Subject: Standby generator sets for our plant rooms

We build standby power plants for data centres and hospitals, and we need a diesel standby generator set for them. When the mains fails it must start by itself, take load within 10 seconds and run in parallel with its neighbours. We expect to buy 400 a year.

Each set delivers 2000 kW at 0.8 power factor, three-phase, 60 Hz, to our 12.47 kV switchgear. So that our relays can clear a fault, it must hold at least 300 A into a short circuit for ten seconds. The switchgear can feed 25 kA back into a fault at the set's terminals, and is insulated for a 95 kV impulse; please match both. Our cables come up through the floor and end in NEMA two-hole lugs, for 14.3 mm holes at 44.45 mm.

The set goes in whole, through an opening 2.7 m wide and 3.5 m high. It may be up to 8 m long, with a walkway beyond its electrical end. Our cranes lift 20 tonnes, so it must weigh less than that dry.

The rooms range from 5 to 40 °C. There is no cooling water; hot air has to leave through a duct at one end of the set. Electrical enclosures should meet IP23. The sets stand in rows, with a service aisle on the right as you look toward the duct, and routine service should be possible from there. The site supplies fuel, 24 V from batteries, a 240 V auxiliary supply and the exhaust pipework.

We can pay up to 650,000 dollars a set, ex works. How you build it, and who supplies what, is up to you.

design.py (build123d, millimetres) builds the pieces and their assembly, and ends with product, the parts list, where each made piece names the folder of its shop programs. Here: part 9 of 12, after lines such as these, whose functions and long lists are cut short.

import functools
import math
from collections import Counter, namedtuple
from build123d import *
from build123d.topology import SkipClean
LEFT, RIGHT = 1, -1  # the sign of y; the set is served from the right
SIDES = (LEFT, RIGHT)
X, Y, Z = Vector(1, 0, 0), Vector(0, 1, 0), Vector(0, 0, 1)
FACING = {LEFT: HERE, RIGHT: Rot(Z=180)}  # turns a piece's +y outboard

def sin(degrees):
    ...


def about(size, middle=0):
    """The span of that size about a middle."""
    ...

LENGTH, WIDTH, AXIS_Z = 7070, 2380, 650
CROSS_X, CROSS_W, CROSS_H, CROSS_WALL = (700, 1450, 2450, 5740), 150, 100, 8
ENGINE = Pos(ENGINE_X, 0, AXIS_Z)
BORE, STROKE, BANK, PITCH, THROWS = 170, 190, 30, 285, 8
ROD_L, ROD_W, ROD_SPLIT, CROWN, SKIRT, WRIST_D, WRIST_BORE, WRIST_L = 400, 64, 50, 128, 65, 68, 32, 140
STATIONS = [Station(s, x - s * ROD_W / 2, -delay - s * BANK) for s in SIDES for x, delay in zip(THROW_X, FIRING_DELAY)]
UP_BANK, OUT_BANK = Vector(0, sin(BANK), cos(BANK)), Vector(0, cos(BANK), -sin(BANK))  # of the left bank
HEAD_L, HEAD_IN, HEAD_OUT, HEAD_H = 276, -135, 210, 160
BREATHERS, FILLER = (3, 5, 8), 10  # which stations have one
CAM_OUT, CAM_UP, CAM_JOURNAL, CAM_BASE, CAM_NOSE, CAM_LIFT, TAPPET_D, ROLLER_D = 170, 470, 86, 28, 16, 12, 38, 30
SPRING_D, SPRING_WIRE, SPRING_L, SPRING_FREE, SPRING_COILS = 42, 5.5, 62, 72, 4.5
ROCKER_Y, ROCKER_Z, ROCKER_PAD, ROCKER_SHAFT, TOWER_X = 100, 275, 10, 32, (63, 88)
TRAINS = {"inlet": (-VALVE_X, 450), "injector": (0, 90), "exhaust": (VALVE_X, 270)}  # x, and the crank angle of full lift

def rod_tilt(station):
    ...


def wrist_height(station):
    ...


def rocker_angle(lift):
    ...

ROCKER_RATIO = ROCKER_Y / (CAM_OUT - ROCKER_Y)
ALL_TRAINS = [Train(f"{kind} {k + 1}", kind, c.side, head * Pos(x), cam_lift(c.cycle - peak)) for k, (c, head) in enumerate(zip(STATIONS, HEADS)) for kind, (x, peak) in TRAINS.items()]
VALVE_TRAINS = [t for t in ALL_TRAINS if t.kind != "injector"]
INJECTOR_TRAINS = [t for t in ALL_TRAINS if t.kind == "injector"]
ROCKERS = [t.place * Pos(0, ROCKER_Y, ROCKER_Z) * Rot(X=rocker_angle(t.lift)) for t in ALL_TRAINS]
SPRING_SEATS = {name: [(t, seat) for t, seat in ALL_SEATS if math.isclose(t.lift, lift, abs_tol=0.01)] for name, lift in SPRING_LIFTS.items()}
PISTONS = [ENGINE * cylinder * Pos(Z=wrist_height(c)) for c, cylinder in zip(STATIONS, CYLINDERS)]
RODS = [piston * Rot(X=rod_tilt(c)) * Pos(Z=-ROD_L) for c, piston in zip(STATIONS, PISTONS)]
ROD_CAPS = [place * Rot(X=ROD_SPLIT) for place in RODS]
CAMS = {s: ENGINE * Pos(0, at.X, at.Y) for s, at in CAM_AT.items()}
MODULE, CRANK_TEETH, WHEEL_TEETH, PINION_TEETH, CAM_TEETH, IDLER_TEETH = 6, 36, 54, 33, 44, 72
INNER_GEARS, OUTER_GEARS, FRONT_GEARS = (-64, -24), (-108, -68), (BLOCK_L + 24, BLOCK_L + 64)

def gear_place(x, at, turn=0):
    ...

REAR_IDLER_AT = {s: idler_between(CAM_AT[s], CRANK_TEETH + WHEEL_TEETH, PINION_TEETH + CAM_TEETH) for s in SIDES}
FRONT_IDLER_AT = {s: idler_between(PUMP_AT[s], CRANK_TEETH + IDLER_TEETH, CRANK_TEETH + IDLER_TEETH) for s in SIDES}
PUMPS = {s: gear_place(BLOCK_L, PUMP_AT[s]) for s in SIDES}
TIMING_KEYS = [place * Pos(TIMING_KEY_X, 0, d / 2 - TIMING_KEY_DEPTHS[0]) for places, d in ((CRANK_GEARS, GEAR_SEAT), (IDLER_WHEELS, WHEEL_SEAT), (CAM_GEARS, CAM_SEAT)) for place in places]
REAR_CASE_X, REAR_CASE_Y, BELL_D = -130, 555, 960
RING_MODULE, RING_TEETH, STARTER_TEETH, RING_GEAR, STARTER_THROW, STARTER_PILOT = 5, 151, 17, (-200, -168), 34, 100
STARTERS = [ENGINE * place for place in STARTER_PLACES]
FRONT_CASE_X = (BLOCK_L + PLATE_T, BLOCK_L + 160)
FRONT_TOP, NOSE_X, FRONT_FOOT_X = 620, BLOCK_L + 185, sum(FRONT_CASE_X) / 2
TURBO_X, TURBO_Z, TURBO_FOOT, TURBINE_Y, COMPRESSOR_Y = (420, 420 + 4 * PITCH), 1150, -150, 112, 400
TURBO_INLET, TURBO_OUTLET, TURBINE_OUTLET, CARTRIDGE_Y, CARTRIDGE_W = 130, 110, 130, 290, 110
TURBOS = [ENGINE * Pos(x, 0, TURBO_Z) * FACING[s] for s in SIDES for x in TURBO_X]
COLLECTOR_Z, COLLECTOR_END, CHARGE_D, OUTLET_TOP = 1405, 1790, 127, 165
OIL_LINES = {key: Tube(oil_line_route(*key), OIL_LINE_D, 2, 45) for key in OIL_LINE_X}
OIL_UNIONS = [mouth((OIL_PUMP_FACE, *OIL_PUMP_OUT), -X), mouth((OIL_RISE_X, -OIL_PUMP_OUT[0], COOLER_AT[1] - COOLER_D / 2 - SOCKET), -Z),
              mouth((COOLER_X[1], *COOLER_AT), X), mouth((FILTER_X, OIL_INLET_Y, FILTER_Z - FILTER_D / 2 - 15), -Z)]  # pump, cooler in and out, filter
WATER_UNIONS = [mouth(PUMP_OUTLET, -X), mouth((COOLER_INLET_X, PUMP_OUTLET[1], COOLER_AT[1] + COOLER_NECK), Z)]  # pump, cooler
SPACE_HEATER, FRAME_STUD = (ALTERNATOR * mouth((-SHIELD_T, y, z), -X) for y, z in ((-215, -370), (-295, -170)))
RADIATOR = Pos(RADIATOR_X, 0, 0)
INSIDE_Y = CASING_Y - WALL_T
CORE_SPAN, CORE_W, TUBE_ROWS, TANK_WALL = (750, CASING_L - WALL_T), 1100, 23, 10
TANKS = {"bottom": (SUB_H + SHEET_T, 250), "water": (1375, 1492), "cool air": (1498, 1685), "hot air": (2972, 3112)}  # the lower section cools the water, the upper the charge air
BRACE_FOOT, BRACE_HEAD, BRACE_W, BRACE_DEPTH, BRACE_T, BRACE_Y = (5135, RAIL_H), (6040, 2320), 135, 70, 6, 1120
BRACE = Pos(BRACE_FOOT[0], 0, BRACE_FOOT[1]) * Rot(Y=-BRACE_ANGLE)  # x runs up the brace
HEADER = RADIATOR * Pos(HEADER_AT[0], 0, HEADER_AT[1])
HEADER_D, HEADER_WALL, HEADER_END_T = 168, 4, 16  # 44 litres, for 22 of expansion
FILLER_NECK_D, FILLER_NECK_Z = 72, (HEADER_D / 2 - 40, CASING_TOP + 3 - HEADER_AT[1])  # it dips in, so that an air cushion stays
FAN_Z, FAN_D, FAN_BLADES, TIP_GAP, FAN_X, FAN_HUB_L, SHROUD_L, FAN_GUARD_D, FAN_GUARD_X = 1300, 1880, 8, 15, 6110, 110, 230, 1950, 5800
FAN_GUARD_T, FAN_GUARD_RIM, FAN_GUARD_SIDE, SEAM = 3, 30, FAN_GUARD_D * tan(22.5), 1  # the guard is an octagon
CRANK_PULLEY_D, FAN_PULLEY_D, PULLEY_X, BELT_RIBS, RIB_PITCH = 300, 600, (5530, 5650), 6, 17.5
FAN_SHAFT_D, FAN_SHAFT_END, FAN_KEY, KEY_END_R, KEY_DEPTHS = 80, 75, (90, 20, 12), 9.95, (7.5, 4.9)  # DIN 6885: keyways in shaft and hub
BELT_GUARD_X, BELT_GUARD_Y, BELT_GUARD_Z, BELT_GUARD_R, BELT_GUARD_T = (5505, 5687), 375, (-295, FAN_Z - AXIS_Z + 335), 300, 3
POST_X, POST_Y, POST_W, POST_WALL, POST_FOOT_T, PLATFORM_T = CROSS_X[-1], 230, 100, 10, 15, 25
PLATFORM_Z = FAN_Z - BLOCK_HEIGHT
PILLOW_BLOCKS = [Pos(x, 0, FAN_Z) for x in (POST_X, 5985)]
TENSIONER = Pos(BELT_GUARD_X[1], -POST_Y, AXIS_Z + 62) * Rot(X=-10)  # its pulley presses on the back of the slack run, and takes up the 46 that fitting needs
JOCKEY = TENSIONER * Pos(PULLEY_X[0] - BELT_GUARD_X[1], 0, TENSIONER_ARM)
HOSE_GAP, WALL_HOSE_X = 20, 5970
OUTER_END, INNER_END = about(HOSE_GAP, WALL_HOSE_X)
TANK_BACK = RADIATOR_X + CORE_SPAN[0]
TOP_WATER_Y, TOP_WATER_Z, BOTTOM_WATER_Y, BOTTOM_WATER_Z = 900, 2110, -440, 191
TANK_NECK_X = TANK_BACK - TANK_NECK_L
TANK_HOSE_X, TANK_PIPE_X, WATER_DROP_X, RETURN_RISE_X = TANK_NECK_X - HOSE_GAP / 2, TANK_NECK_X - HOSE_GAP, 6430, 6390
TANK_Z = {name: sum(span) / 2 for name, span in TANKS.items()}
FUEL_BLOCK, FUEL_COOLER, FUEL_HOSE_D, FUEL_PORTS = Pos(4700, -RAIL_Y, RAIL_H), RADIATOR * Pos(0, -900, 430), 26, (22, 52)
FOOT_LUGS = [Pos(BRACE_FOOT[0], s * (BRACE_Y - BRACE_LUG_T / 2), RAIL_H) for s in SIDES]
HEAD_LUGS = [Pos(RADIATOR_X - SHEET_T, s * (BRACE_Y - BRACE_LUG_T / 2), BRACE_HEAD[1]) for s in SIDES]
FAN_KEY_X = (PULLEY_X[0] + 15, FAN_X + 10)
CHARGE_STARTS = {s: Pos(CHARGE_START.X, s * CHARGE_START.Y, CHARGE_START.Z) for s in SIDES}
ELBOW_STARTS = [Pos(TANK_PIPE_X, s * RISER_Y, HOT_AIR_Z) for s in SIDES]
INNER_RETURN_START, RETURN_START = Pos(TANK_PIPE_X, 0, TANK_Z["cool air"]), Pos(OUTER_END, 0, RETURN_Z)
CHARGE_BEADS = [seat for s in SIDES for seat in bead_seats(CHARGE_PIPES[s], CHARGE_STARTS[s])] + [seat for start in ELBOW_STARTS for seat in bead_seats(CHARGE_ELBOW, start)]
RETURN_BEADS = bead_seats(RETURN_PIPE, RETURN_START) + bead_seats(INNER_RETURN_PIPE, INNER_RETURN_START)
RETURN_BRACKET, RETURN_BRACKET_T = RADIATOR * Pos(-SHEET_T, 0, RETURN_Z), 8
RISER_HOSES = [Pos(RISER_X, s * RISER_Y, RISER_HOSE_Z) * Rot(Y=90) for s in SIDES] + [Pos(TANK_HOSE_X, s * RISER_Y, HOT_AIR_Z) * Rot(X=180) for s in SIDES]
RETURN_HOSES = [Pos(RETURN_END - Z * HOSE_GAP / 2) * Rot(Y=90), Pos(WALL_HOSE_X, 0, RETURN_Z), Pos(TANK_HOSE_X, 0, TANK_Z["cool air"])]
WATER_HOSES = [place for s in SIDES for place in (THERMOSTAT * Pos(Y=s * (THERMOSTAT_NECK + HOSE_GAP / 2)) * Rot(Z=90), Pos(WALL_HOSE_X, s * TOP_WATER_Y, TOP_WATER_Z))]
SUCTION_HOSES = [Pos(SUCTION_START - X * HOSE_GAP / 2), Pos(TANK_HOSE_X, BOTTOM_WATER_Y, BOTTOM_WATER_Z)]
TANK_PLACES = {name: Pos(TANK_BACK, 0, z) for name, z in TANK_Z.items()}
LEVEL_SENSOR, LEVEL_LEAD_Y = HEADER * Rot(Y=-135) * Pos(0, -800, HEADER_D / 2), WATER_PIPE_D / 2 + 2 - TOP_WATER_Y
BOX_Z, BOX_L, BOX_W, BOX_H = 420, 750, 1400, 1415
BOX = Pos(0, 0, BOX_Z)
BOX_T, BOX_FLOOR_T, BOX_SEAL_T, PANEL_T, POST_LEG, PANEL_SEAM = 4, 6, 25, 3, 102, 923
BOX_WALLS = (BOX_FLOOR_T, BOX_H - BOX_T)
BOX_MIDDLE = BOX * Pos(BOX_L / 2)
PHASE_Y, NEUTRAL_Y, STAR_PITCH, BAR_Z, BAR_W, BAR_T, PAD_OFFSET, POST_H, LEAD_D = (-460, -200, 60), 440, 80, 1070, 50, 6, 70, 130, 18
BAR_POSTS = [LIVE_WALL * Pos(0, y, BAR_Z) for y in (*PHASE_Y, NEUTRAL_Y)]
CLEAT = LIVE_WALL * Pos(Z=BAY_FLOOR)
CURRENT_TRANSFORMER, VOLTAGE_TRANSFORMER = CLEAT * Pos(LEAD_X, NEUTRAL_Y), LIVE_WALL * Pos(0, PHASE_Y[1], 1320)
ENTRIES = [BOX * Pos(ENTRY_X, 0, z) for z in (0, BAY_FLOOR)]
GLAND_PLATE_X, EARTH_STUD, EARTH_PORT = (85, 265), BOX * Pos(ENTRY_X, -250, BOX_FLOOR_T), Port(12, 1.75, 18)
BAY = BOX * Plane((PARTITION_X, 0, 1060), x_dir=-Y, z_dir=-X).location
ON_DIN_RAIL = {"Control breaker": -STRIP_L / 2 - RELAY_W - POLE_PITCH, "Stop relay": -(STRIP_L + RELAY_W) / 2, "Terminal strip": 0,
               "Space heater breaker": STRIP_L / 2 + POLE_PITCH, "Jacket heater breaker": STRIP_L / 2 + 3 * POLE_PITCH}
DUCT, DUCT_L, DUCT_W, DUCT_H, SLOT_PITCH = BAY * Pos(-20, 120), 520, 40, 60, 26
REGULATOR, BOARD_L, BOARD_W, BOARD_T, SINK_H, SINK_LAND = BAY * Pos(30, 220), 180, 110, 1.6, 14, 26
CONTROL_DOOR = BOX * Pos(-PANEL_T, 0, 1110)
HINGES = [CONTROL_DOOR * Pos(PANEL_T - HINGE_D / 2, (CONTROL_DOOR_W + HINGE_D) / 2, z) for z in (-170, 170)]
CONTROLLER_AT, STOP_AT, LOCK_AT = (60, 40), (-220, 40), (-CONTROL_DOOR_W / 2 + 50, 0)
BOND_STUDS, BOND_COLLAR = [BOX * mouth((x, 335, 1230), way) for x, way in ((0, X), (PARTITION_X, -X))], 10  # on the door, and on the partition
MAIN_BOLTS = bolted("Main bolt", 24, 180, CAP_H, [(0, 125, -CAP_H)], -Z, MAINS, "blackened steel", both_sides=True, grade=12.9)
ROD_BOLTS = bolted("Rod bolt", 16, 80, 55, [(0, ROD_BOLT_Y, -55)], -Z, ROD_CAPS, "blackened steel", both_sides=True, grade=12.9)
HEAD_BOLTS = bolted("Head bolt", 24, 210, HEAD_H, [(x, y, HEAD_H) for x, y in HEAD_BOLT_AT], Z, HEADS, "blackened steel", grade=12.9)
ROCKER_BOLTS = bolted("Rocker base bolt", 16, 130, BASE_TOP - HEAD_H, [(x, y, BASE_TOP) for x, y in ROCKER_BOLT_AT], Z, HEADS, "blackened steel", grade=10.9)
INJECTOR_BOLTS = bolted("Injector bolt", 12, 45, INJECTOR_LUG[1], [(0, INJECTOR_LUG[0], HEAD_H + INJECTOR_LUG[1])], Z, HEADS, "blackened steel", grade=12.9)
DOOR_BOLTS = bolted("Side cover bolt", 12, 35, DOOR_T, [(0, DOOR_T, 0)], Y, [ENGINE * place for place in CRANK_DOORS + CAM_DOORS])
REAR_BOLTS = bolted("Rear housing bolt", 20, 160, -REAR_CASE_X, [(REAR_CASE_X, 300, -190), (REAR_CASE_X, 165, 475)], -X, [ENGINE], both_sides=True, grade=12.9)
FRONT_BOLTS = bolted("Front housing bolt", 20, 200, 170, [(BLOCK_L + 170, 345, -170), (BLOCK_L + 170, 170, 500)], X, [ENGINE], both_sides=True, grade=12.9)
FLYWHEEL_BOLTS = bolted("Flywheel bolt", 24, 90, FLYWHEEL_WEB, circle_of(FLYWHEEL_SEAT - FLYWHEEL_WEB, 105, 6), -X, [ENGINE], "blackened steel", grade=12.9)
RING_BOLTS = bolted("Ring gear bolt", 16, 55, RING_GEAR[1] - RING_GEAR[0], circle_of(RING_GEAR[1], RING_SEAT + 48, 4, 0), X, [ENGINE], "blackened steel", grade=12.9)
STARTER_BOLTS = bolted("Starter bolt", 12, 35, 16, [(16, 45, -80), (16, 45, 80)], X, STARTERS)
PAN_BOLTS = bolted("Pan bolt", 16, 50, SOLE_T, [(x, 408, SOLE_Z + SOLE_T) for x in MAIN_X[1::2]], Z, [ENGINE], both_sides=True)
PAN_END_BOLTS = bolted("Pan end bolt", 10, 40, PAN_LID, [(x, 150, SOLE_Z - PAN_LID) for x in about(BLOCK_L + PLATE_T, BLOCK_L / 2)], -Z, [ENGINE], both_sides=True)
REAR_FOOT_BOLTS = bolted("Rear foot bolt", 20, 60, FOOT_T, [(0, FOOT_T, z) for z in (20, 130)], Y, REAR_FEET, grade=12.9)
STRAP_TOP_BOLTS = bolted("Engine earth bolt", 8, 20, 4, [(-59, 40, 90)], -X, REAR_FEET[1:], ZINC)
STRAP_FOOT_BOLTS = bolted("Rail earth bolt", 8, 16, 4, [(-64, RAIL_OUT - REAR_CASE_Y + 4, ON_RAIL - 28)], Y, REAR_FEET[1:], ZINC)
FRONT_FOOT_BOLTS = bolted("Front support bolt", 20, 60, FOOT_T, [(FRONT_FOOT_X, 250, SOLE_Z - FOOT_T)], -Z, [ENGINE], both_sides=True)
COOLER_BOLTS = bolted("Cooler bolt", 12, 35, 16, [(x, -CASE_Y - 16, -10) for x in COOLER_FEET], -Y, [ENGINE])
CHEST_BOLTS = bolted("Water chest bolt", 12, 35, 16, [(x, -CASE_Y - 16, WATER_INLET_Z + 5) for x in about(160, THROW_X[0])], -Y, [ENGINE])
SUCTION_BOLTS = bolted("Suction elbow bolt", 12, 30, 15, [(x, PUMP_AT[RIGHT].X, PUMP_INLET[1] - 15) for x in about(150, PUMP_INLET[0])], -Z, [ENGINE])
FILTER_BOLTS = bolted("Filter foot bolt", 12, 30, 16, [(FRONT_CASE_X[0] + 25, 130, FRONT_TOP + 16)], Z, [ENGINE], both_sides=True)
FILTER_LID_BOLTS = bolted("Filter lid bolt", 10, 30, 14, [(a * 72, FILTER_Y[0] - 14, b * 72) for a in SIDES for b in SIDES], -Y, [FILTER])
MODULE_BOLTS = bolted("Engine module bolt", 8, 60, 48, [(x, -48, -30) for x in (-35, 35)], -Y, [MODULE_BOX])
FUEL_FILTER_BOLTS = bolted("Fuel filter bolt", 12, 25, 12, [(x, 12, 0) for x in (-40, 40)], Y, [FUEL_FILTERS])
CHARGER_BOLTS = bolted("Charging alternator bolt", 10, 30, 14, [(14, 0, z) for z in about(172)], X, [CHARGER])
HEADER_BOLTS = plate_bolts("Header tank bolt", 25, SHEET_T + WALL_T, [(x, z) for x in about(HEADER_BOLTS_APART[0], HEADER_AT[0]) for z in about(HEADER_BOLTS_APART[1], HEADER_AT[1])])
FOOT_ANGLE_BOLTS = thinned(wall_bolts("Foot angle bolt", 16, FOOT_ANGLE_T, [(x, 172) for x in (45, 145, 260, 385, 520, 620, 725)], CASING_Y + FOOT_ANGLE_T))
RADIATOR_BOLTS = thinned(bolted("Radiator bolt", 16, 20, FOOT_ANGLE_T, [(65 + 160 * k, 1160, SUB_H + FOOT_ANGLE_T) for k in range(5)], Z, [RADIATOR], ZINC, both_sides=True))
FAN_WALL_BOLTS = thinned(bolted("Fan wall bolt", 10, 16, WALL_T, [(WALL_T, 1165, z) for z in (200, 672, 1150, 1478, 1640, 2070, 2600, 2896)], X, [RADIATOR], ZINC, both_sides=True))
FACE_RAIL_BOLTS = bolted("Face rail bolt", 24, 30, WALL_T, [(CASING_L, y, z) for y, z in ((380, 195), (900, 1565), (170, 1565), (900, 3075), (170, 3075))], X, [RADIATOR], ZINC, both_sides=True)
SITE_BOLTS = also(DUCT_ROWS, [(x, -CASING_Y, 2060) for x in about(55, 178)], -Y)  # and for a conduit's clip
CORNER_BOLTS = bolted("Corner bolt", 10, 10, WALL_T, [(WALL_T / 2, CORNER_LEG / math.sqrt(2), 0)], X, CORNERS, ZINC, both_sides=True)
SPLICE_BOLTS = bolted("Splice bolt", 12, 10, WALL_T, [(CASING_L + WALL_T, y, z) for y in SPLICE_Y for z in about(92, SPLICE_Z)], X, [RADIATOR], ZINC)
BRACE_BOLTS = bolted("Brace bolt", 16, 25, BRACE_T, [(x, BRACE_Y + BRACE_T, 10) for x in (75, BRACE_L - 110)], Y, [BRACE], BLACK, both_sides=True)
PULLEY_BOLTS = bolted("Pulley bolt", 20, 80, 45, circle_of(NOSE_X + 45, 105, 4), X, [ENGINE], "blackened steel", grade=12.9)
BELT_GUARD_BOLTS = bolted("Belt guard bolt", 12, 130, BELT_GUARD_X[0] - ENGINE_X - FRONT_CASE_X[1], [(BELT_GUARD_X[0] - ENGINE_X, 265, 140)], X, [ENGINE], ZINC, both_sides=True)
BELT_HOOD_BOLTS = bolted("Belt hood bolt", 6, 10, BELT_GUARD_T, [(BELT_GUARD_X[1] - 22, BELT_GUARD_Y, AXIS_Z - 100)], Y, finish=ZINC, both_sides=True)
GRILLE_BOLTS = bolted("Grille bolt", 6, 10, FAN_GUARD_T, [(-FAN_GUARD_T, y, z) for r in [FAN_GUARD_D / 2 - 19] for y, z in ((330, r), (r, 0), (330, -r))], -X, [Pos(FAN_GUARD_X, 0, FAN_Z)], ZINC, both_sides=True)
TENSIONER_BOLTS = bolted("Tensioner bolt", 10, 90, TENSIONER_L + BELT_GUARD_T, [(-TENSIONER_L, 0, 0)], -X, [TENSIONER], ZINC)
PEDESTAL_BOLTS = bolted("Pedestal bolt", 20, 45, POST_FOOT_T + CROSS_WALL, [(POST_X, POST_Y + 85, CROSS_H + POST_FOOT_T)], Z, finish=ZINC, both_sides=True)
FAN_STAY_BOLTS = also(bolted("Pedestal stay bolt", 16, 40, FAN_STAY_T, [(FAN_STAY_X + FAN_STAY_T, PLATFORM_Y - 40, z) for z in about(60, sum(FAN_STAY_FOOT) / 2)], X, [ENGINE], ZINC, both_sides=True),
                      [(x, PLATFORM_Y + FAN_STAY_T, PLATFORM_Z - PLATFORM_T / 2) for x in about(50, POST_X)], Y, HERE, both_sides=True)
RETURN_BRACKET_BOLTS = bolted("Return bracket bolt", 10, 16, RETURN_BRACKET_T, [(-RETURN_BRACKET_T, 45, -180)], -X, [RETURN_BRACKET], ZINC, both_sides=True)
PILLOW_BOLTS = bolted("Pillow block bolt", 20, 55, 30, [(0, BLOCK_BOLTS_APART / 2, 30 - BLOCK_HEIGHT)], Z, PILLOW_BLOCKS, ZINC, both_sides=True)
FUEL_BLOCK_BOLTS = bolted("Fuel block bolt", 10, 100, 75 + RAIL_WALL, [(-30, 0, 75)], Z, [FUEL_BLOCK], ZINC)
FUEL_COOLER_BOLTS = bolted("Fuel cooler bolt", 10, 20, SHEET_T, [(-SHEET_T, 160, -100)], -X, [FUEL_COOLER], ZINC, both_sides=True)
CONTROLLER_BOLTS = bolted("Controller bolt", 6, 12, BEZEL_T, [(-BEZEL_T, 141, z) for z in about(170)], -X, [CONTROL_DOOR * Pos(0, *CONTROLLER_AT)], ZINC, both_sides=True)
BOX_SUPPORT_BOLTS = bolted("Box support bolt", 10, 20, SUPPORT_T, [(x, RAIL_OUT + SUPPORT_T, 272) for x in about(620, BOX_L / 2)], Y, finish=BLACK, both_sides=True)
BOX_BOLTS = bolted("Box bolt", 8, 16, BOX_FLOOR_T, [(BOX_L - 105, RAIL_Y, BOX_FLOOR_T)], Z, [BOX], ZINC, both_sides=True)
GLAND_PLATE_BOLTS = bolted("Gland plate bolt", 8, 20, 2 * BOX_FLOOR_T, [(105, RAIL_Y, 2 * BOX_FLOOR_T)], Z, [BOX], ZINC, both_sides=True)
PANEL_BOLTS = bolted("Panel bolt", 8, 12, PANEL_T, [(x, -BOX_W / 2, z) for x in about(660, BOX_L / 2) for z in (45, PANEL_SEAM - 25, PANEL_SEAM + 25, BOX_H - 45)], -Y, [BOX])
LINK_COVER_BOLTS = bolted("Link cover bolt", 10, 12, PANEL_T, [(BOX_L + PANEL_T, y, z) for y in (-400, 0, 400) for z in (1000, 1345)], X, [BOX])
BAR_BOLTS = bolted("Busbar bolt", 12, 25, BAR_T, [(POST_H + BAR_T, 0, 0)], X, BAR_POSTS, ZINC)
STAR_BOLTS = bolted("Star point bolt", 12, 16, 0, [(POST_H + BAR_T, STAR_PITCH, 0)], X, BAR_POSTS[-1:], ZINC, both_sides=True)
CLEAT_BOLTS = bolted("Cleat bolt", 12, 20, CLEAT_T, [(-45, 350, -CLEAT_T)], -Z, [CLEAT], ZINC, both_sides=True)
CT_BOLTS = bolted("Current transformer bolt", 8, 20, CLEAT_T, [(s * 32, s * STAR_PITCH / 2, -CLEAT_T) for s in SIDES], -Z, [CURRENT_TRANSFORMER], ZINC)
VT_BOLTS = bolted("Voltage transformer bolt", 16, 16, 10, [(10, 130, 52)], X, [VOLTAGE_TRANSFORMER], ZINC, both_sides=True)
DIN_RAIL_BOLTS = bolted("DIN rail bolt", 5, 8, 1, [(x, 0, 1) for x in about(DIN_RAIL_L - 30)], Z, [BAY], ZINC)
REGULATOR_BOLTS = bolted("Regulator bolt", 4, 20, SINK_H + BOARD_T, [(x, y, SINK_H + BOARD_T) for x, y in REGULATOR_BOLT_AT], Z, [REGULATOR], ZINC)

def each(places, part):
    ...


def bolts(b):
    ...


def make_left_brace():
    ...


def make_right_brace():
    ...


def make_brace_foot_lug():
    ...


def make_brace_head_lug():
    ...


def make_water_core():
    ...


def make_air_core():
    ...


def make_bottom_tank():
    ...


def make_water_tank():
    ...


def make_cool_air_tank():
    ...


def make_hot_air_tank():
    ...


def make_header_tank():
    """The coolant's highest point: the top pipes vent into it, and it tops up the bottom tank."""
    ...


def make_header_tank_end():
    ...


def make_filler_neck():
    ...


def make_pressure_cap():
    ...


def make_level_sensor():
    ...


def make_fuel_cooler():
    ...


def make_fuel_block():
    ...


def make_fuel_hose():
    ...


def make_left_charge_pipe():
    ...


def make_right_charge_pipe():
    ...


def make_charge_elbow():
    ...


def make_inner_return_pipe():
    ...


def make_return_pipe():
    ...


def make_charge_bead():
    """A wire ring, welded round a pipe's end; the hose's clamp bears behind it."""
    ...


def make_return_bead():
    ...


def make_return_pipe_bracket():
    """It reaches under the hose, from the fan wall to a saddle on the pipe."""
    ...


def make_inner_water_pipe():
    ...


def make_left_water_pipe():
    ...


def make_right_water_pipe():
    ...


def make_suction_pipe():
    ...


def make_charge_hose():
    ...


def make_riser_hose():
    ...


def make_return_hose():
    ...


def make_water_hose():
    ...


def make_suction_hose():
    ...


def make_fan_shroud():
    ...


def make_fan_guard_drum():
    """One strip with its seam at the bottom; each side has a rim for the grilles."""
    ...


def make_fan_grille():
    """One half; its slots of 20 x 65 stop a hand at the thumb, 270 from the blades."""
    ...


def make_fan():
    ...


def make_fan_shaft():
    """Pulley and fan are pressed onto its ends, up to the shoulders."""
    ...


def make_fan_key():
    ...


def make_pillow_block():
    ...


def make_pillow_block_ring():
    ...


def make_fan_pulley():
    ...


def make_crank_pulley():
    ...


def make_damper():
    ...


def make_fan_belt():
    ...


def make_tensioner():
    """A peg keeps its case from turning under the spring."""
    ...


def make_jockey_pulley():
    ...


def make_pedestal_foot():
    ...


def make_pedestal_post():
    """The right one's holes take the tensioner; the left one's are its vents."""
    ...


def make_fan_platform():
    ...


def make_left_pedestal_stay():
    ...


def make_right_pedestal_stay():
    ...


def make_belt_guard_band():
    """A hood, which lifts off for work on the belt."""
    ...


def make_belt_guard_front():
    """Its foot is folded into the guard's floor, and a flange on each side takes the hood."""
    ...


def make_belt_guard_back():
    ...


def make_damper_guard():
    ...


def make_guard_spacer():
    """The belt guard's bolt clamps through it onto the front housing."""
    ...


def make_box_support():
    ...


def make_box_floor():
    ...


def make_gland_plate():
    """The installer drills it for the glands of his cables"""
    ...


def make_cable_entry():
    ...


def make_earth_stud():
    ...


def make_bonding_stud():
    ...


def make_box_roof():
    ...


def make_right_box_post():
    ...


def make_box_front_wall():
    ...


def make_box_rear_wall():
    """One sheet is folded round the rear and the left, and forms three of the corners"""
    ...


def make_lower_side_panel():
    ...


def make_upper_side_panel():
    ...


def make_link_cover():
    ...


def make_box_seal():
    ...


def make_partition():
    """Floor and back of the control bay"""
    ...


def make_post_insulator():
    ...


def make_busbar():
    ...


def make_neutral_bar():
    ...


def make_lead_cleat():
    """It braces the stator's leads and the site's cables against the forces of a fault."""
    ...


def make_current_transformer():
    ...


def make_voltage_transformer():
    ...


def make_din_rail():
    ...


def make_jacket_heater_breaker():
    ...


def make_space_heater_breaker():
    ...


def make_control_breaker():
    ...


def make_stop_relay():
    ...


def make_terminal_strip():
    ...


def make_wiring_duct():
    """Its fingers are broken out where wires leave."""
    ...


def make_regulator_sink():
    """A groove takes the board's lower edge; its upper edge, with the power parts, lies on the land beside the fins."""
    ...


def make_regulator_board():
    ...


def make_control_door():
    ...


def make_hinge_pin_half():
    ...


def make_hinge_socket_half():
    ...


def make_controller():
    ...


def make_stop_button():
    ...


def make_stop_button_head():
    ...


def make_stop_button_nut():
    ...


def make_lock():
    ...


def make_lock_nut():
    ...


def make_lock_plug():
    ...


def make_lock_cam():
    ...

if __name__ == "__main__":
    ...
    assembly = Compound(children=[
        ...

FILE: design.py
        *bolts(FOOT_ANGLE_BOLTS),  # Foot angle bolt
        *bolts(RADIATOR_BOLTS),  # Radiator bolt
        *bolts(FAN_WALL_BOLTS),  # Fan wall bolt
        *bolts(FACE_RAIL_BOLTS),  # Face rail bolt
        *bolts(SITE_BOLTS),  # Site fixing bolt
        *bolts(CORNER_BOLTS),  # Corner bolt
        *bolts(SPLICE_BOLTS),  # Splice bolt
        BRACE * Pos(Y=BRACE_Y) * make_left_brace(),  # Left brace-1
        BRACE * Pos(Y=-BRACE_Y) * make_right_brace(),  # Right brace-1
        *each(FOOT_LUGS, make_brace_foot_lug()),  # Brace foot lug
        *each(HEAD_LUGS, make_brace_head_lug()),  # Brace head lug
        *bolts(BRACE_BOLTS),  # Brace bolt
        *[Pos(TANK_BACK, s * CORE_W / 2, TANKS["bottom"][1]) * make_water_core() for s in SIDES],  # Water core
        *[Pos(TANK_BACK, s * CORE_W / 2, TANKS["cool air"][1]) * make_air_core() for s in SIDES],  # Air core
        TANK_PLACES["bottom"] * make_bottom_tank(),  # Bottom tank-1
        TANK_PLACES["water"] * make_water_tank(),  # Water tank-1
        TANK_PLACES["cool air"] * make_cool_air_tank(),  # Cool air tank-1
        TANK_PLACES["hot air"] * make_hot_air_tank(),  # Hot air tank-1
        HEADER * make_header_tank(),  # Header tank-1
        *[HEADER * Pos(Y=s * (INSIDE_Y - HEADER_END_T / 2)) * make_header_tank_end() for s in SIDES],  # Header tank end
        HEADER * make_filler_neck(),  # Filler neck-1
        HEADER * Pos(Z=FILLER_NECK_Z[1]) * make_pressure_cap(),  # Pressure cap-1
        LEVEL_SENSOR * make_level_sensor(),  # Level sensor-1
        *bolts(HEADER_BOLTS),  # Header tank bolt
        FUEL_COOLER * make_fuel_cooler(),  # Fuel cooler-1
        *bolts(FUEL_COOLER_BOLTS),  # Fuel cooler bolt
        FUEL_BLOCK * make_fuel_block(),  # Fuel block-1
        *bolts(FUEL_BLOCK_BOLTS),  # Fuel block bolt
        *[FUEL_BLOCK * Pos(Z=z) * make_fuel_hose() for z in FUEL_PORTS],  # Fuel hose
        CHARGE_STARTS[LEFT] * make_left_charge_pipe(),  # Left charge pipe-1
        CHARGE_STARTS[RIGHT] * make_right_charge_pipe(),  # Right charge pipe-1
        *each(ELBOW_STARTS, make_charge_elbow()),  # Charge elbow
        INNER_RETURN_START * make_inner_return_pipe(),  # Inner return pipe-1
        RETURN_START * make_return_pipe(),  # Return pipe-1
        RETURN_BRACKET * make_return_pipe_bracket(),  # Return pipe bracket-1
        *bolts(RETURN_BRACKET_BOLTS),  # Return bracket bolt
        *each(CHARGE_BEADS, make_charge_bead()),  # Charge bead
        *each(RETURN_BEADS, make_return_bead()),  # Return bead
        *[Pos(TANK_NECK_X, s * TOP_WATER_Y, TANK_Z["water"]) * make_inner_water_pipe() for s in SIDES],  # Inner water pipe
        Pos(OUTER_END, TOP_WATER_Y, TOP_WATER_Z) * make_left_water_pipe(),  # Left water pipe-1
        Pos(OUTER_END, -TOP_WATER_Y, TOP_WATER_Z) * make_right_water_pipe(),  # Right water pipe-1
        Pos(TANK_PIPE_X, BOTTOM_WATER_Y, BOTTOM_WATER_Z) * make_suction_pipe(),  # Suction pipe-1
        *[ENGINE * Pos(COLLECTOR_END + HOSE_GAP / 2, s * COMPRESSOR_Y, COLLECTOR_Z) * make_charge_hose() for s in SIDES],  # Charge hose
        *each(RISER_HOSES, make_riser_hose()),  # Riser hose
        *each(RETURN_HOSES, make_return_hose()),  # Return hose
        *each(WATER_HOSES, make_water_hose()),  # Water hose
        *each(SUCTION_HOSES, make_suction_hose()),  # Suction hose
        RADIATOR * Pos(Z=FAN_Z) * make_fan_shroud(),  # Fan shroud-1
        Pos(FAN_GUARD_X, 0, FAN_Z) * make_fan_guard_drum(),  # Fan guard drum-1
        *[Pos(FAN_GUARD_X - FAN_GUARD_T / 2, 0, FAN_Z) * FACING[s] * make_fan_grille() for s in SIDES],  # Fan grille
        *bolts(GRILLE_BOLTS),  # Grille bolt
        Pos(FAN_X, 0, FAN_Z) * make_fan(),  # Fan-1
        Pos(PULLEY_X[0], 0, FAN_Z) * make_fan_shaft(),  # Fan shaft-1
        *[Pos(x, 0, FAN_Z + FAN_SHAFT_END / 2 - KEY_DEPTHS[0]) * make_fan_key() for x in FAN_KEY_X],  # Fan key
        *each(PILLOW_BLOCKS, make_pillow_block()),  # Pillow block
        *each(PILLOW_BLOCKS, make_pillow_block_ring()),  # Pillow block ring
        *bolts(PILLOW_BOLTS),  # Pillow block bolt
        Pos(PULLEY_X[0], 0, FAN_Z) * make_fan_pulley(),  # Fan pulley-1
        Pos(PULLEY_X[0], 0, AXIS_Z) * make_crank_pulley(),  # Crank pulley-1
        ENGINE * Pos(NOSE_X) * make_damper(),  # Damper-1
        *bolts(PULLEY_BOLTS),  # Pulley bolt
        Pos(PULLEY_X[0], 0, AXIS_Z) * make_fan_belt(),  # Fan belt-1
        TENSIONER * make_tensioner(),  # Tensioner-1
        JOCKEY * make_jockey_pulley(),  # Jockey pulley-1
        *bolts(TENSIONER_BOLTS),  # Tensioner bolt
        Pos(POST_X, 0, CROSS_H) * make_pedestal_foot(),  # Pedestal foot-1
        *[Pos(POST_X, s * POST_Y, CROSS_H + POST_FOOT_T) * make_pedestal_post() for s in SIDES],  # Pedestal post
        Pos(POST_X, 0, PLATFORM_Z) * make_fan_platform(),  # Fan platform-1
        *bolts(PEDESTAL_BOLTS),  # Pedestal bolt
        ENGINE * make_left_pedestal_stay(),  # Left pedestal stay-1
        ENGINE * make_right_pedestal_stay(),  # Right pedestal stay-1
        *bolts(FAN_STAY_BOLTS),  # Pedestal stay bolt
        Pos(BELT_GUARD_X[0], 0, AXIS_Z) * make_belt_guard_band(),  # Belt guard band-1
        Pos(BELT_GUARD_X[1], 0, AXIS_Z) * make_belt_guard_front(),  # Belt guard front-1
        Pos(BELT_GUARD_X[0], 0, AXIS_Z) * make_belt_guard_back(),  # Belt guard back-1
        ENGINE * Pos(FRONT_CASE_X[1]) * make_damper_guard(),  # Damper guard-1
        *each(BELT_GUARD_BOLTS.seats, make_guard_spacer()),  # Guard spacer
        *bolts(BELT_GUARD_BOLTS),  # Belt guard bolt
        *bolts(BELT_HOOD_BOLTS),  # Belt hood bolt
        *[Pos(BOX_L / 2) * FACING[s] * make_box_support() for s in SIDES],  # Box support
        *bolts(BOX_SUPPORT_BOLTS),  # Box support bolt
        BOX * make_box_floor(),  # Box floor-1
        *bolts(BOX_BOLTS),  # Box bolt
        BOX * Pos(Z=BOX_FLOOR_T) * make_gland_plate(),  # Gland plate-1
        *bolts(GLAND_PLATE_BOLTS),  # Gland plate bolt
        *each(ENTRIES, make_cable_entry()),  # Cable entry
        *each((EARTH_STUD, FRAME_STUD), make_earth_stud()),  # Earth stud
        *each(BOND_STUDS, make_bonding_stud()),  # Bonding stud
        BOX * Pos(Z=BOX_WALLS[1]) * make_box_roof(),  # Box roof-1
        BOX * make_right_box_post(),  # Right box post-1
        BOX * Pos(BOX_L) * make_box_front_wall(),  # Box front wall-1
        BOX * make_box_rear_wall(),  # Box rear wall-1
        BOX_MIDDLE * make_lower_side_panel(),  # Lower side panel-1
        BOX_MIDDLE * make_upper_side_panel(),  # Upper side panel-1
        *bolts(PANEL_BOLTS),  # Panel bolt
        BOX * Pos(BOX_L) * make_link_cover(),  # Link cover-1
        *bolts(LINK_COVER_BOLTS),  # Link cover bolt
        Pos(BOX_L, 0, AXIS_Z) * make_box_seal(),  # Box seal-1
        BOX * make_partition(),  # Partition-1
        *each(BAR_POSTS, make_post_insulator()),  # Post insulator
        *[place * Pos(POST_H) * make_busbar() for place in BAR_POSTS[:-1]],  # Busbar
        BAR_POSTS[-1] * Pos(POST_H) * make_neutral_bar(),  # Neutral bar-1
        *bolts(BAR_BOLTS),  # Busbar bolt
        *bolts(STAR_BOLTS),  # Star point bolt
        CLEAT * make_lead_cleat(),  # Lead cleat-1
        *bolts(CLEAT_BOLTS),  # Cleat bolt
        CURRENT_TRANSFORMER * make_current_transformer(),  # Current transformer-1
        *bolts(CT_BOLTS),  # Current transformer bolt
        VOLTAGE_TRANSFORMER * make_voltage_transformer(),  # Voltage transformer-1
        *bolts(VT_BOLTS),  # Voltage transformer bolt
        BAY * make_din_rail(),  # DIN rail-1
        *bolts(DIN_RAIL_BOLTS),  # DIN rail bolt
        BAY * Pos(ON_DIN_RAIL["Jacket heater breaker"]) * make_jacket_heater_breaker(),  # Jacket heater breaker-1
        BAY * Pos(ON_DIN_RAIL["Space heater breaker"]) * make_space_heater_breaker(),  # Space heater breaker-1
        BAY * make_terminal_strip(),  # Terminal strip-1
        BAY * Pos(ON_DIN_RAIL["Stop relay"]) * make_stop_relay(),  # Stop relay-1
        BAY * Pos(ON_DIN_RAIL["Control breaker"]) * make_control_breaker(),  # Control breaker-1
        DUCT * make_wiring_duct(),  # Wiring duct-1

        REGULATOR * make_regulator_sink(),  # Regulator sink-1
        REGULATOR * Pos(Z=SINK_H) * make_regulator_board(),  # Regulator board-1
        *bolts(REGULATOR_BOLTS),  # Regulator bolt
        CONTROL_DOOR * make_control_door(),  # Control door-1
        *each(HINGES, make_hinge_pin_half()),  # Hinge pin half
        *each(HINGES, make_hinge_socket_half()),  # Hinge socket half
        CONTROL_DOOR * Pos(0, *CONTROLLER_AT) * make_controller(),  # Controller-1
        *bolts(CONTROLLER_BOLTS),  # Controller bolt
        CONTROL_DOOR * Pos(0, *STOP_AT) * make_stop_button(),  # Stop button-1
        CONTROL_DOOR * Pos(0, *STOP_AT) * make_stop_button_head(),  # Stop button head-1
        CONTROL_DOOR * Pos(PANEL_T, *STOP_AT) * make_stop_button_nut(),  # Stop button nut-1
        CONTROL_DOOR * Pos(0, *LOCK_AT) * make_lock(),  # Lock-1
        CONTROL_DOOR * Pos(0, *LOCK_AT) * make_lock_plug(),  # Lock plug-1
        CONTROL_DOOR * Pos(0, *LOCK_AT) * make_lock_cam(),  # Lock cam-1
        CONTROL_DOOR * Pos(PANEL_T, *LOCK_AT) * make_lock_nut(),  # Lock nut-1
    ])

    COUNT = Counter(child.label for child in assembly.children)

    def copies(*names):
        """Every copy of the pieces named; a copy's or a group's own name stands for itself."""
        return [copy for name in names for copy in ([f"{name}-{k + 1}" for k in range(COUNT[name])] or [name])]

    def share(name, k, parts=2):
        """The k-th of equal shares of a piece's copies: left, then right."""
        size = COUNT[name] // parts
        return copies(name)[k * size:(k + 1) * size]

    def of_station(n, *names):
        """The copies of these pieces that belong to the n-th cylinder."""
        return [copy for name in names for copy in share(name, n - 1, len(STATIONS))]

    def join(how, first, *seconds):
        """Joins the copies of one piece, in equal shares, to those of the others."""
        a, b = copies(first), copies(*seconds)
        pairs = max(len(a), len(b))
        return [[a[k * len(a) // pairs], b[k * len(b) // pairs], how] for k in range(pairs)]

    def put(what, *moves, **more):
        """A step of the order; the moves lead from the piece's place outward."""
        step = {"put": copies(*([what] if isinstance(what, str) else what)), **more}
        if len(moves) == 1:
            return {**step, "from": moves[0].normalized(), "travel": moves[0].length}
        return {**step, "path": moves} if moves else step

    def put_sides(name, *moves):
        """The left copies by these moves, then the right ones by their mirror image."""
        return [put(share(name, k), *[Vector(m.X, s * m.Y, m.Z) for m in moves]) for k, s in enumerate(SIDES)]

    def group(name, steps, *moves, **more):
        return [{"group": name, "steps": steps}, put("@" + name, *moves, **more)]

    def fasten(*sets):
        """A step for each way in which these bolts go in."""
        ways = {}
        for b in sets:
            for copy, seat in zip(copies(b.name), b.seats):
                ways.setdefault((b.name, *[round(c * (b.length + 2), 5) for c in Plane(seat).z_dir]), []).append(copy)
        return [put(names, Vector(way[1:])) for way, names in ways.items()]

    def joint(name, kind, place, axis, on="frame", **more):
        """A joint that moves the body of the same name, through the origin of place, about or along an axis of it."""
        return {"name": name, "type": kind, "on": on, "moves": name, "at": place.position, "axis": (place * Pos(axis)).position - place.position, **more}

    bodies = {"frame": []}
    joins, joints, loops, couples, followers, springs, stops, drives, order = ([] for _ in range(9))

    # The base is one MIG weldment.
    for name in ("Rail bar", "Lifting lug", "Outrigger", "Radiator beam"):
        joins += join("weld", name, "Left rail", "Right rail")
    for name in ("Outrigger", "Radiator beam", "Apron", "Tall rib", "Short rib"):
        joins += join("weld", name, "Left side beam", "Right side beam")
    for name in ("Fork pocket", "Runner"):
        joins += join("weld", name, "Radiator beam") + join("weld", name, "Apron")
    joins += join("weld", "Cross member", "Left rail") + join("weld", "Cross member", "Right rail") + join("weld", "Left side beam", "Left beam cap") + join("weld", "Right side beam", "Right beam cap")
    joins += join("weld", "Brace foot lug", "Left beam cap", "Right beam cap") + join("weld", "Pedestal bar", f"Cross member-{len(CROSS_X)}")
    order += [put("Left rail"), put("Cross member", Z * 400), put("Pedestal bar", -Y * 1200), put("Right rail", -Y * 200), put("Rail bar", X * 5000), put("Radiator beam", X * 200),
              *put_sides("Lifting lug", Y * 150), *put_sides("Outrigger", Y * 100), put("Left side beam", Y * 100), put("Right side beam", -Y * 100), *put_sides("Tall rib", Y * 200),
              *put_sides("Short rib", Y * 200), put(["Left beam cap", "Right beam cap"], Z * 300), put(["Fork pocket", "Runner"], Z * 400), put("Apron", Z * 400),
              put("Brace foot lug", Z * 100), put("Drain valve", -Y * 100)]

    # Running gear: a mean pressure of 21.2 bar on sixteen pistons gives 11,620 N m at the crank, 2190 kW at 1800 rpm.
    bodies["crank"] = ["Crankshaft-1"]
    joints += [joint("crank", "hinge", ENGINE, -X)]
    joins += join("press", "Piston pin", "Connecting rod") + join("press", "Rocker shaft", "Rocker base") + join("rests", "Push rod", "Roller lifter")
    for n, (c, big_end, piston) in enumerate(zip(STATIONS, RODS, PISTONS), 1):
        bodies[f"rod {n}"] = [f"Connecting rod-{n}", f"Rod cap-{n}", f"Piston pin-{n}", *of_station(n, "Rod bolt", "Rod shell")]
        bodies[f"piston {n}"] = of_station(n, "Piston", "Piston ring", "Oil ring")
        joints += [joint(f"rod {n}", "hinge", big_end, X, on="crank"), joint(f"piston {n}", "slide", piston, Z, range=about(STROKE, ROD_L - wrist_height(c)))]
        loops += [{"between": [f"rod {n}", f"piston {n}"], "at": piston.position, "axis": X}]
        drives += [{"joint": f"piston {n}", "by": [f"Liner-{n}", f"Piston-{n}"], "rated": 48_000, "peak": 360_000, "speed": 11_400, "brake": False}]

    # Valve gear: cam, roller lifter, push rod, rocker with its adjusting screw, and a bridge with two valves or an injector's plunger. The injectors have the valves' lobe and spring
    CAMSHAFT = {LEFT: "Left camshaft", RIGHT: "Right camshaft"}
    for s, name in CAMSHAFT.items():
        bodies[name.lower()] = copies(name)
        joints += [joint(name.lower(), "hinge", CAMS[s], -X)]
    for n, t in enumerate(ALL_TRAINS, 1):
        if t.kind == "injector":
            bodies[t.name] = [f"Injector plunger-{INJECTOR_TRAINS.index(t) + 1}"]
        else:
            k = VALVE_TRAINS.index(t)
            bridge, valves, rotators = f"Valve bridge-{k + 1}", of_station(k // 2 + 1, "Valve" if t.kind == "inlet" else "Exhaust valve"), share("Valve rotator", k, len(VALVE_TRAINS))
            bodies[t.name] = [bridge, *valves, *rotators]
            joins += join("rests", bridge, *valves) + [[*pair, "clamp"] for pair in zip(rotators, valves)]
        bodies[f"{t.name} tappet"], bodies[f"{t.name} rocker"] = [f"Roller lifter-{n}", f"Push rod-{n}"], [f"Rocker-{n}", f"Adjusting screw-{n}"]
        joints += [joint(f"{t.name} tappet", "slide", t.place * Pos(0, CAM_OUT, -60), Z, range=[-t.lift, CAM_LIFT - t.lift]),
                   joint(f"{t.name} rocker", "hinge", t.place * Pos(0, ROCKER_Y, ROCKER_Z), X, range=[-rocker_angle(t.lift), rocker_angle(CAM_LIFT) - rocker_angle(t.lift)]),
                   joint(t.name, "slide", t.place * Pos(Z=HEAD_H), -Z, range=[-t.lift * ROCKER_RATIO, (CAM_LIFT - t.lift) * ROCKER_RATIO])]
        followers += [{"joint": f"{t.name} tappet", "between": [f"Roller lifter-{n}", f"{CAMSHAFT[t.side]}-1"], "toward": -1},
                      {"joint": f"{t.name} rocker", "between": [f"Adjusting screw-{n}", f"Push rod-{n}"], "toward": -1},
                      {"joint": t.name, "between": [bodies[t.name][0], f"Rocker-{n}"], "toward": -1}]
    for name, seats in SPRING_SEATS.items():
        springs += [{"copy": copy, "from": ["frame", seat.position], "to": [t.name, (seat * Pos(Z=SPRING_L - t.lift * ROCKER_RATIO)).position]} for copy, (t, seat) in zip(copies(name), seats)]

    def up_bank(side):
        return Vector(0, side * UP_BANK.Y, UP_BANK.Z)

    # Each piston goes down its bore with the rod hanging straight, and is drawn onto its pin once the crankshaft lies in the block.
    short_engine, lifted = [put("Block"), put(share("Main shell", 0), -Z * 400)], {}
    for n, (c, piston, cap) in enumerate(zip(STATIONS, PISTONS, ROD_CAPS), 1):
        up, out, tilt = up_bank(c.side), Plane(piston).y_dir, rod_tilt(c)
        pack = of_station(n, "Piston", "Connecting rod", "Piston pin", "Rod shell")[:-1]
        lean = (CROWN - SKIRT) / 2 * sin(tilt)
        clear = 175 if lean > 0 else 235
        short_engine += group(f"piston {n}", [put(pack[0]), put(pack[1], up * -200), put(pack[2], X * 180), put(pack[3], Plane(cap).z_dir * -90)],
                              up * (465 - wrist_height(c)) - out * lean, up * clear, out * (lean + 17.5), up * (685 - clear), turn={"at": piston.position, "axis": X * c.side, "angle": -tilt})
        lifted |= dict.fromkeys(pack, Plane(cap).z_dir * 22 if wrist_height(c) > ROD_L else up * 135)
    short_engine += [put("Crankshaft", -Z * 500, aside=lifted), put(share("Main shell", 1), -Z * 400), put("Main cap", -Z * 400),
                     *group("thrust bearing", [put("Thrust cap"), put("Thrust plate-1", X * 20), put("Thrust plate-2", -X * 20)], -Z * 400), *fasten(MAIN_BOLTS),
                     put(["Piston ring", "Oil ring"], in_place="opened")]
    for n, (c, cap) in enumerate(zip(STATIONS, ROD_CAPS), 1):
        short_engine += group(f"liner {n}", [put(f"Liner-{n}"), put(of_station(n, "Liner seal"), in_place="opened")], up_bank(c.side) * 400)
        short_engine += group(f"rod cap {n}", [put(f"Rod cap-{n}"), put(f"Rod shell-{2 * n}", Plane(cap).z_dir * 90)], Plane(cap).z_dir * -75)
    short_engine += [*fasten(ROD_BOLTS), put(list(CAMSHAFT.values()), -X * 2500), *put_sides("Crankcase cover", Y * 100),
                     put(copies("Cam cover")[:THROWS], Y * 100), put([*copies("Cam cover")[THROWS:], "Filler cover"], -Y * 100), *fasten(DOOR_BOLTS), put("Filler cap", Z * 20, -Y * 200)]
    heads_on = [put(f"Screw plug-{n}", up_bank(s) * 30) for n, s in enumerate(SIDES, 1)] + put_sides("Roller lifter", UP_BANK * 200) + put_sides("Head gasket", UP_BANK * 120)
    for k, c in enumerate(STATIONS):
        up = up_bank(c.side)
        own = {kind: [s["copy"] for s in springs if s["to"][0] == f"{kind} {k + 1}"] for kind in TRAINS}
        heads_on += group(f"head {k + 1}", [put(f"Cylinder head-{k + 1}"), put(of_station(k + 1, "Valve", "Exhaust valve"), up * -260), put(own["inlet"] + own["exhaust"], up * 100),
                                            *[put(of_station(k + 1, name), up * 50) for name in ("Valve rotator", "Valve bridge")],
                                            put(f"Injector-{k + 1}", up * 300), put(own["injector"], up * 100), put(f"Injector plunger-{k + 1}", up * 100)], up * 400)
    heads_on += put_sides("Push rod", UP_BANK * 400) + fasten(HEAD_BOLTS, INJECTOR_BOLTS)
    for k, c in enumerate(STATIONS):
        up = up_bank(c.side)
        screws = [put(copy, Plane(rocker).z_dir * 60) for copy, rocker in zip(of_station(k + 1, "Adjusting screw"), ROCKERS[k * len(TRAINS):])]
        heads_on += group(f"rockers {k + 1}", [put(f"Rocker base-{k + 1}"), *[put(copy, up * 100) for copy in of_station(k + 1, "Rocker")], put(f"Rocker shaft-{k + 1}", X * 220), *screws], up * 200)
    heads_on += fasten(ROCKER_BOLTS)
    covers_on = [put(f"Breather cover-{BREATHERS.index(k) + 1}" if k in BREATHERS else f"Valve cover-{k + 1 - sum(b < k for b in BREATHERS)}", up_bank(c.side) * 150) for k, c in enumerate(STATIONS)]

    # Gear trains: the rear one turns the camshafts at half speed, the front one the pumps. The gears are shrunk on; keys time those of the crank, the rear idlers and the cams.
    bodies["crank"] += copies("Crank gear", "Timing key-1", "Timing key-2", "Friction shim", "Flywheel", "Ring gear", "Ring gear bolt", "Flywheel bolt")
    for n, (s, word, pump) in enumerate(((LEFT, "left", "Oil pump"), (RIGHT, "right", "Water pump")), 1):
        rear, front, cam = f"{word} rear idler", f"{word} front idler", f"{word} camshaft"
        bodies |= {rear: [f"Idler pinion-{n}", f"Idler wheel-{n}", f"Timing key-{n + 2}"], front: [f"Front idler-{n}"], pump.lower(): [f"{pump} shaft-1", f"Pump gear-{n}"]}
        bodies[cam] += [f"Cam gear-{n}", f"Timing key-{n + 4}"]
        joints += [joint(rear, "hinge", gear_place(INNER_GEARS[0], REAR_IDLER_AT[s]), -X), joint(front, "hinge", gear_place(FRONT_GEARS[0], FRONT_IDLER_AT[s]), -X), joint(pump.lower(), "hinge", PUMPS[s], -X)]
        couples += [{"follows": rear, "drive": "crank", "ratio": -CRANK_TEETH / WHEEL_TEETH, "between": [f"Idler wheel-{n}", "Crank gear-1"]},
                    {"follows": cam, "drive": rear, "ratio": -PINION_TEETH / CAM_TEETH, "between": [f"Cam gear-{n}", f"Idler pinion-{n}"]},
                    {"follows": front, "drive": "crank", "ratio": -CRANK_TEETH / IDLER_TEETH, "between": [f"Front idler-{n}", "Crank gear-2"]},
                    {"follows": pump.lower(), "drive": front, "ratio": -IDLER_TEETH / CRANK_TEETH, "between": [f"Pump gear-{n}", f"Front idler-{n}"]}]
    for n, place in enumerate(STARTERS, 1):
        bodies[f"starter {n}"] = [f"Starter pinion-{n}"]
        joints += [joint(f"starter {n}", "slide", place * Pos(REAR_CASE_X), -X, range=[0, STARTER_THROW])]
        stops += [{"joint": f"starter {n}", "at": end, "between": [f"Starter pinion-{n}", f"Starter-{n}"]} for end in (0, STARTER_THROW)]
        drives += [{"joint": f"starter {n}", "by": [f"Starter-{n}", f"Starter pinion-{n}"], "rated": 150, "peak": 400, "speed": 400, "brake": False}]
    joins += (join("press", "Crank gear", "Crankshaft") + join("press", "Idler wheel", "Idler pinion") + join("press", "Cam gear", *CAMSHAFT.values())
              + join("press", "Pump gear", "Oil pump shaft", "Water pump shaft") + join("press", "Block", "Rear idler stub", "Front idler stub", "Dowel")
              + join("press", "Crank seal", "Flywheel housing", "Front housing") + join("press", "Charging rotor", "Oil pump shaft")
              + join("weld", "Pan trough", "Pan lid", "Pan end", "Pipe clamp") + join("weld", "Pan lid", "Pan end") + join("press", "Pickup grommet", "Pan lid")
              + join("weld", "Oil union", "Oil delivery pipe", "Oil pipe") + join("weld", "Pickup union", "Oil suction pipe") + join("weld", "Water union", "Pump pipe")
              + join("clamp", "Pipe clamp", "Oil delivery pipe"))
    bodies["oil pump"] += ["Charging rotor-1"]
    short_engine += [
        *group("oil pan", [put("Pan trough"), put("Pan end", Z * 400), put("Pan lid", Z * 100), put(["Pickup grommet", "Dipstick"], Z * 300)], -Z * 400), *fasten(PAN_BOLTS),
        put("Rear plate", -X * 200), put("Idler pinion", -X * 100), *[put(copy, Plane(key).z_dir * 20) for copy, key in zip(copies("Timing key"), TIMING_KEYS)],
        put("Cam gear", -X * 100), put("Timing sensor", X * 60), put("Idler wheel", -X * 100), put("Rear idler stub", -X * 200), put("Crank gear-1", -X * 120),
        put("Flywheel housing", -X * 200), *fasten(REAR_BOLTS), put("Crank seal-1", -X * 200),
        *group("flywheel", [put("Flywheel"), put(["Ring gear", "Friction shim"], X * 100), *fasten(RING_BOLTS)], -X * 200), *fasten(FLYWHEEL_BOLTS),
        *[put([f"Starter-{n}", f"Starter pinion-{n}"], X * 56, Y * 40, X * 115, Y * 300) for n in (1, 2)], *fasten(STARTER_BOLTS), put("Stud fuses", X * 40, Y * 100),
        *group("oil cooler", [put("Oil cooler"), put("Water chest", -X * 60)], -Y * 300), *fasten(COOLER_BOLTS, CHEST_BOLTS),
        put("Dowel", X * 50), put("Front plate", X * 250), *fasten(PAN_END_BOLTS),
        put("Front idler", X * 200), put("Front idler stub", X * 200), put("Crank gear-2", X * 200), put("Front housing", X * 250), *fasten(FRONT_BOLTS), put("Crank seal-2", X * 100),
        *group("oil pump", [put(["Oil pump", "Oil pump shaft"]), put("Pump gear-1", X * 60)], -X * 65, Y * 300),
        *group("water pump", [put(["Water pump", "Water pump shaft"]), put("Pump gear-2", X * 60)], -X * 45, -Y * 1.7, -X * 19.5, -Y * 300),
        put(share("Pump bolt", 0), -X * 37, Y * 300), put(share("Pump bolt", 1), -X * 37),
        put("Front support", -Z * 10, X * 500), *put_sides("Rear foot", Y * 100), *group("suction elbow", [put("Suction elbow"), put("Jacket heater", -X * 420)], -Y * 300), put("Engine module", -Y * 100), put("Fuel filters", Y * 200),
        put(["Charging alternator", "Charging rotor"], X * 200), put("Oil pressure sensor", X * 50), *fasten(CHARGER_BOLTS),
        put("Oil filter housing", Z * 200), put("Oil filter element", -Y * 900), put("Oil filter lid", -Y * 100),
        *fasten(FRONT_FOOT_BOLTS, REAR_FOOT_BOLTS, SUCTION_BOLTS, MODULE_BOLTS, FUEL_FILTER_BOLTS, FILTER_BOLTS, FILTER_LID_BOLTS),
        *[put(copy, Plane(seat).z_dir * 25) for copy, seat in zip(copies("Oil union", "Water union"), (*OIL_UNIONS, *WATER_UNIONS))], put("Pickup union", -X * 130, Y * 300),
        put("Oil suction pipe", Z * 197, Y * 300), put(["Pump pipe", "Oil pipe"], -Y * 400),
        *group("oil delivery", [put("Oil delivery pipe"), put("Pipe clamp", along="Oil delivery pipe-1")], -Z * 700)]
    order += [*group("short engine", short_engine, Z * 700), *put_sides("Engine bolt", Z * 69, Y * 400), put("Earth strap", -Y * 200), *fasten(STRAP_TOP_BOLTS, STRAP_FOOT_BOLTS), *heads_on]

    # The exhaust gas turns the turbochargers' rotors.
    for n, place in enumerate(TURBOS, 1):
        bodies[f"turbo {n}"] = [f"Turbo rotor-{n}"]
        joints += [joint(f"turbo {n}", "hinge", place * Pos(Y=CARTRIDGE_Y), Y, holds_by="load")]
        joins += join("clamp", f"V-band clamp-{n}", f"Turbocharger-{n}", f"Exhaust outlet-{2 - n % 2}")
        joins += join("clamp", f"V-band clamp-{n + len(TURBOS)}", f"Turbocharger-{n}", f"Charge collector-{(n + 1) // 2}")
    DRAINS = {LEFT: ["Left rear oil line", "Left front oil line"], RIGHT: ["Right rear oil line", "Right front oil line"]}
    for name in ("Air pipe cap", "Air stub", "Pipe band"):
        joins += join("weld", name, "Air pipe")
    joins += (join("weld", "Pipe stay", "Pipe band") + join("weld", "Cleaner cradle", "Cleaner shell") + join("clamp", "Lid band", "Cleaner lid") + join("clamp", "Lid band", "Cleaner shell")
              + join("clamp", "Intake hose", "Air pipe") + join("clamp", "Intake hose", "Cleaner shell")
              + join("press", "Fume tube", "Breather cover") + join("press", "Fuel crossover", "Fuel rail"))
    manifolds, drains, v_bands = [], [], iter(copies("V-band clamp")[2 * len(TURBOS):])
    for n, (line, (s, _)) in enumerate(zip(DRAINS[LEFT] + DRAINS[RIGHT], OIL_LINES), 1):
        rear, front = (f"{hand} exhaust end-{n}" for hand in ("Right", "Left")[::s])
        row, flanges = [rear, copies("Left exhaust manifold", "Right exhaust manifold")[n - 1], f"Exhaust tee-{n}", front], copies("Oil line flange")[n - 1::len(TURBOS)]
        steps = [put(rear)]
        for bellows, before, section in zip(share("Exhaust bellows", n - 1, len(TURBOS)), row, row[1:]):
            for pair, band in zip(((before, bellows), (bellows, section)), v_bands):
                joins += join("clamp", band, *pair)
                steps += [put(band, X * 100), put(pair[1], X * 100)]
        joins += join("weld", line, *flanges)
        manifolds += group(f"exhaust manifold {n}", steps, Z * 600)
        drains += group(f"oil line {n}", [put(line), put(flanges, along=f"{line}-1")], Y * s * 600)
    drain_bolts, fuel_rails = [], []
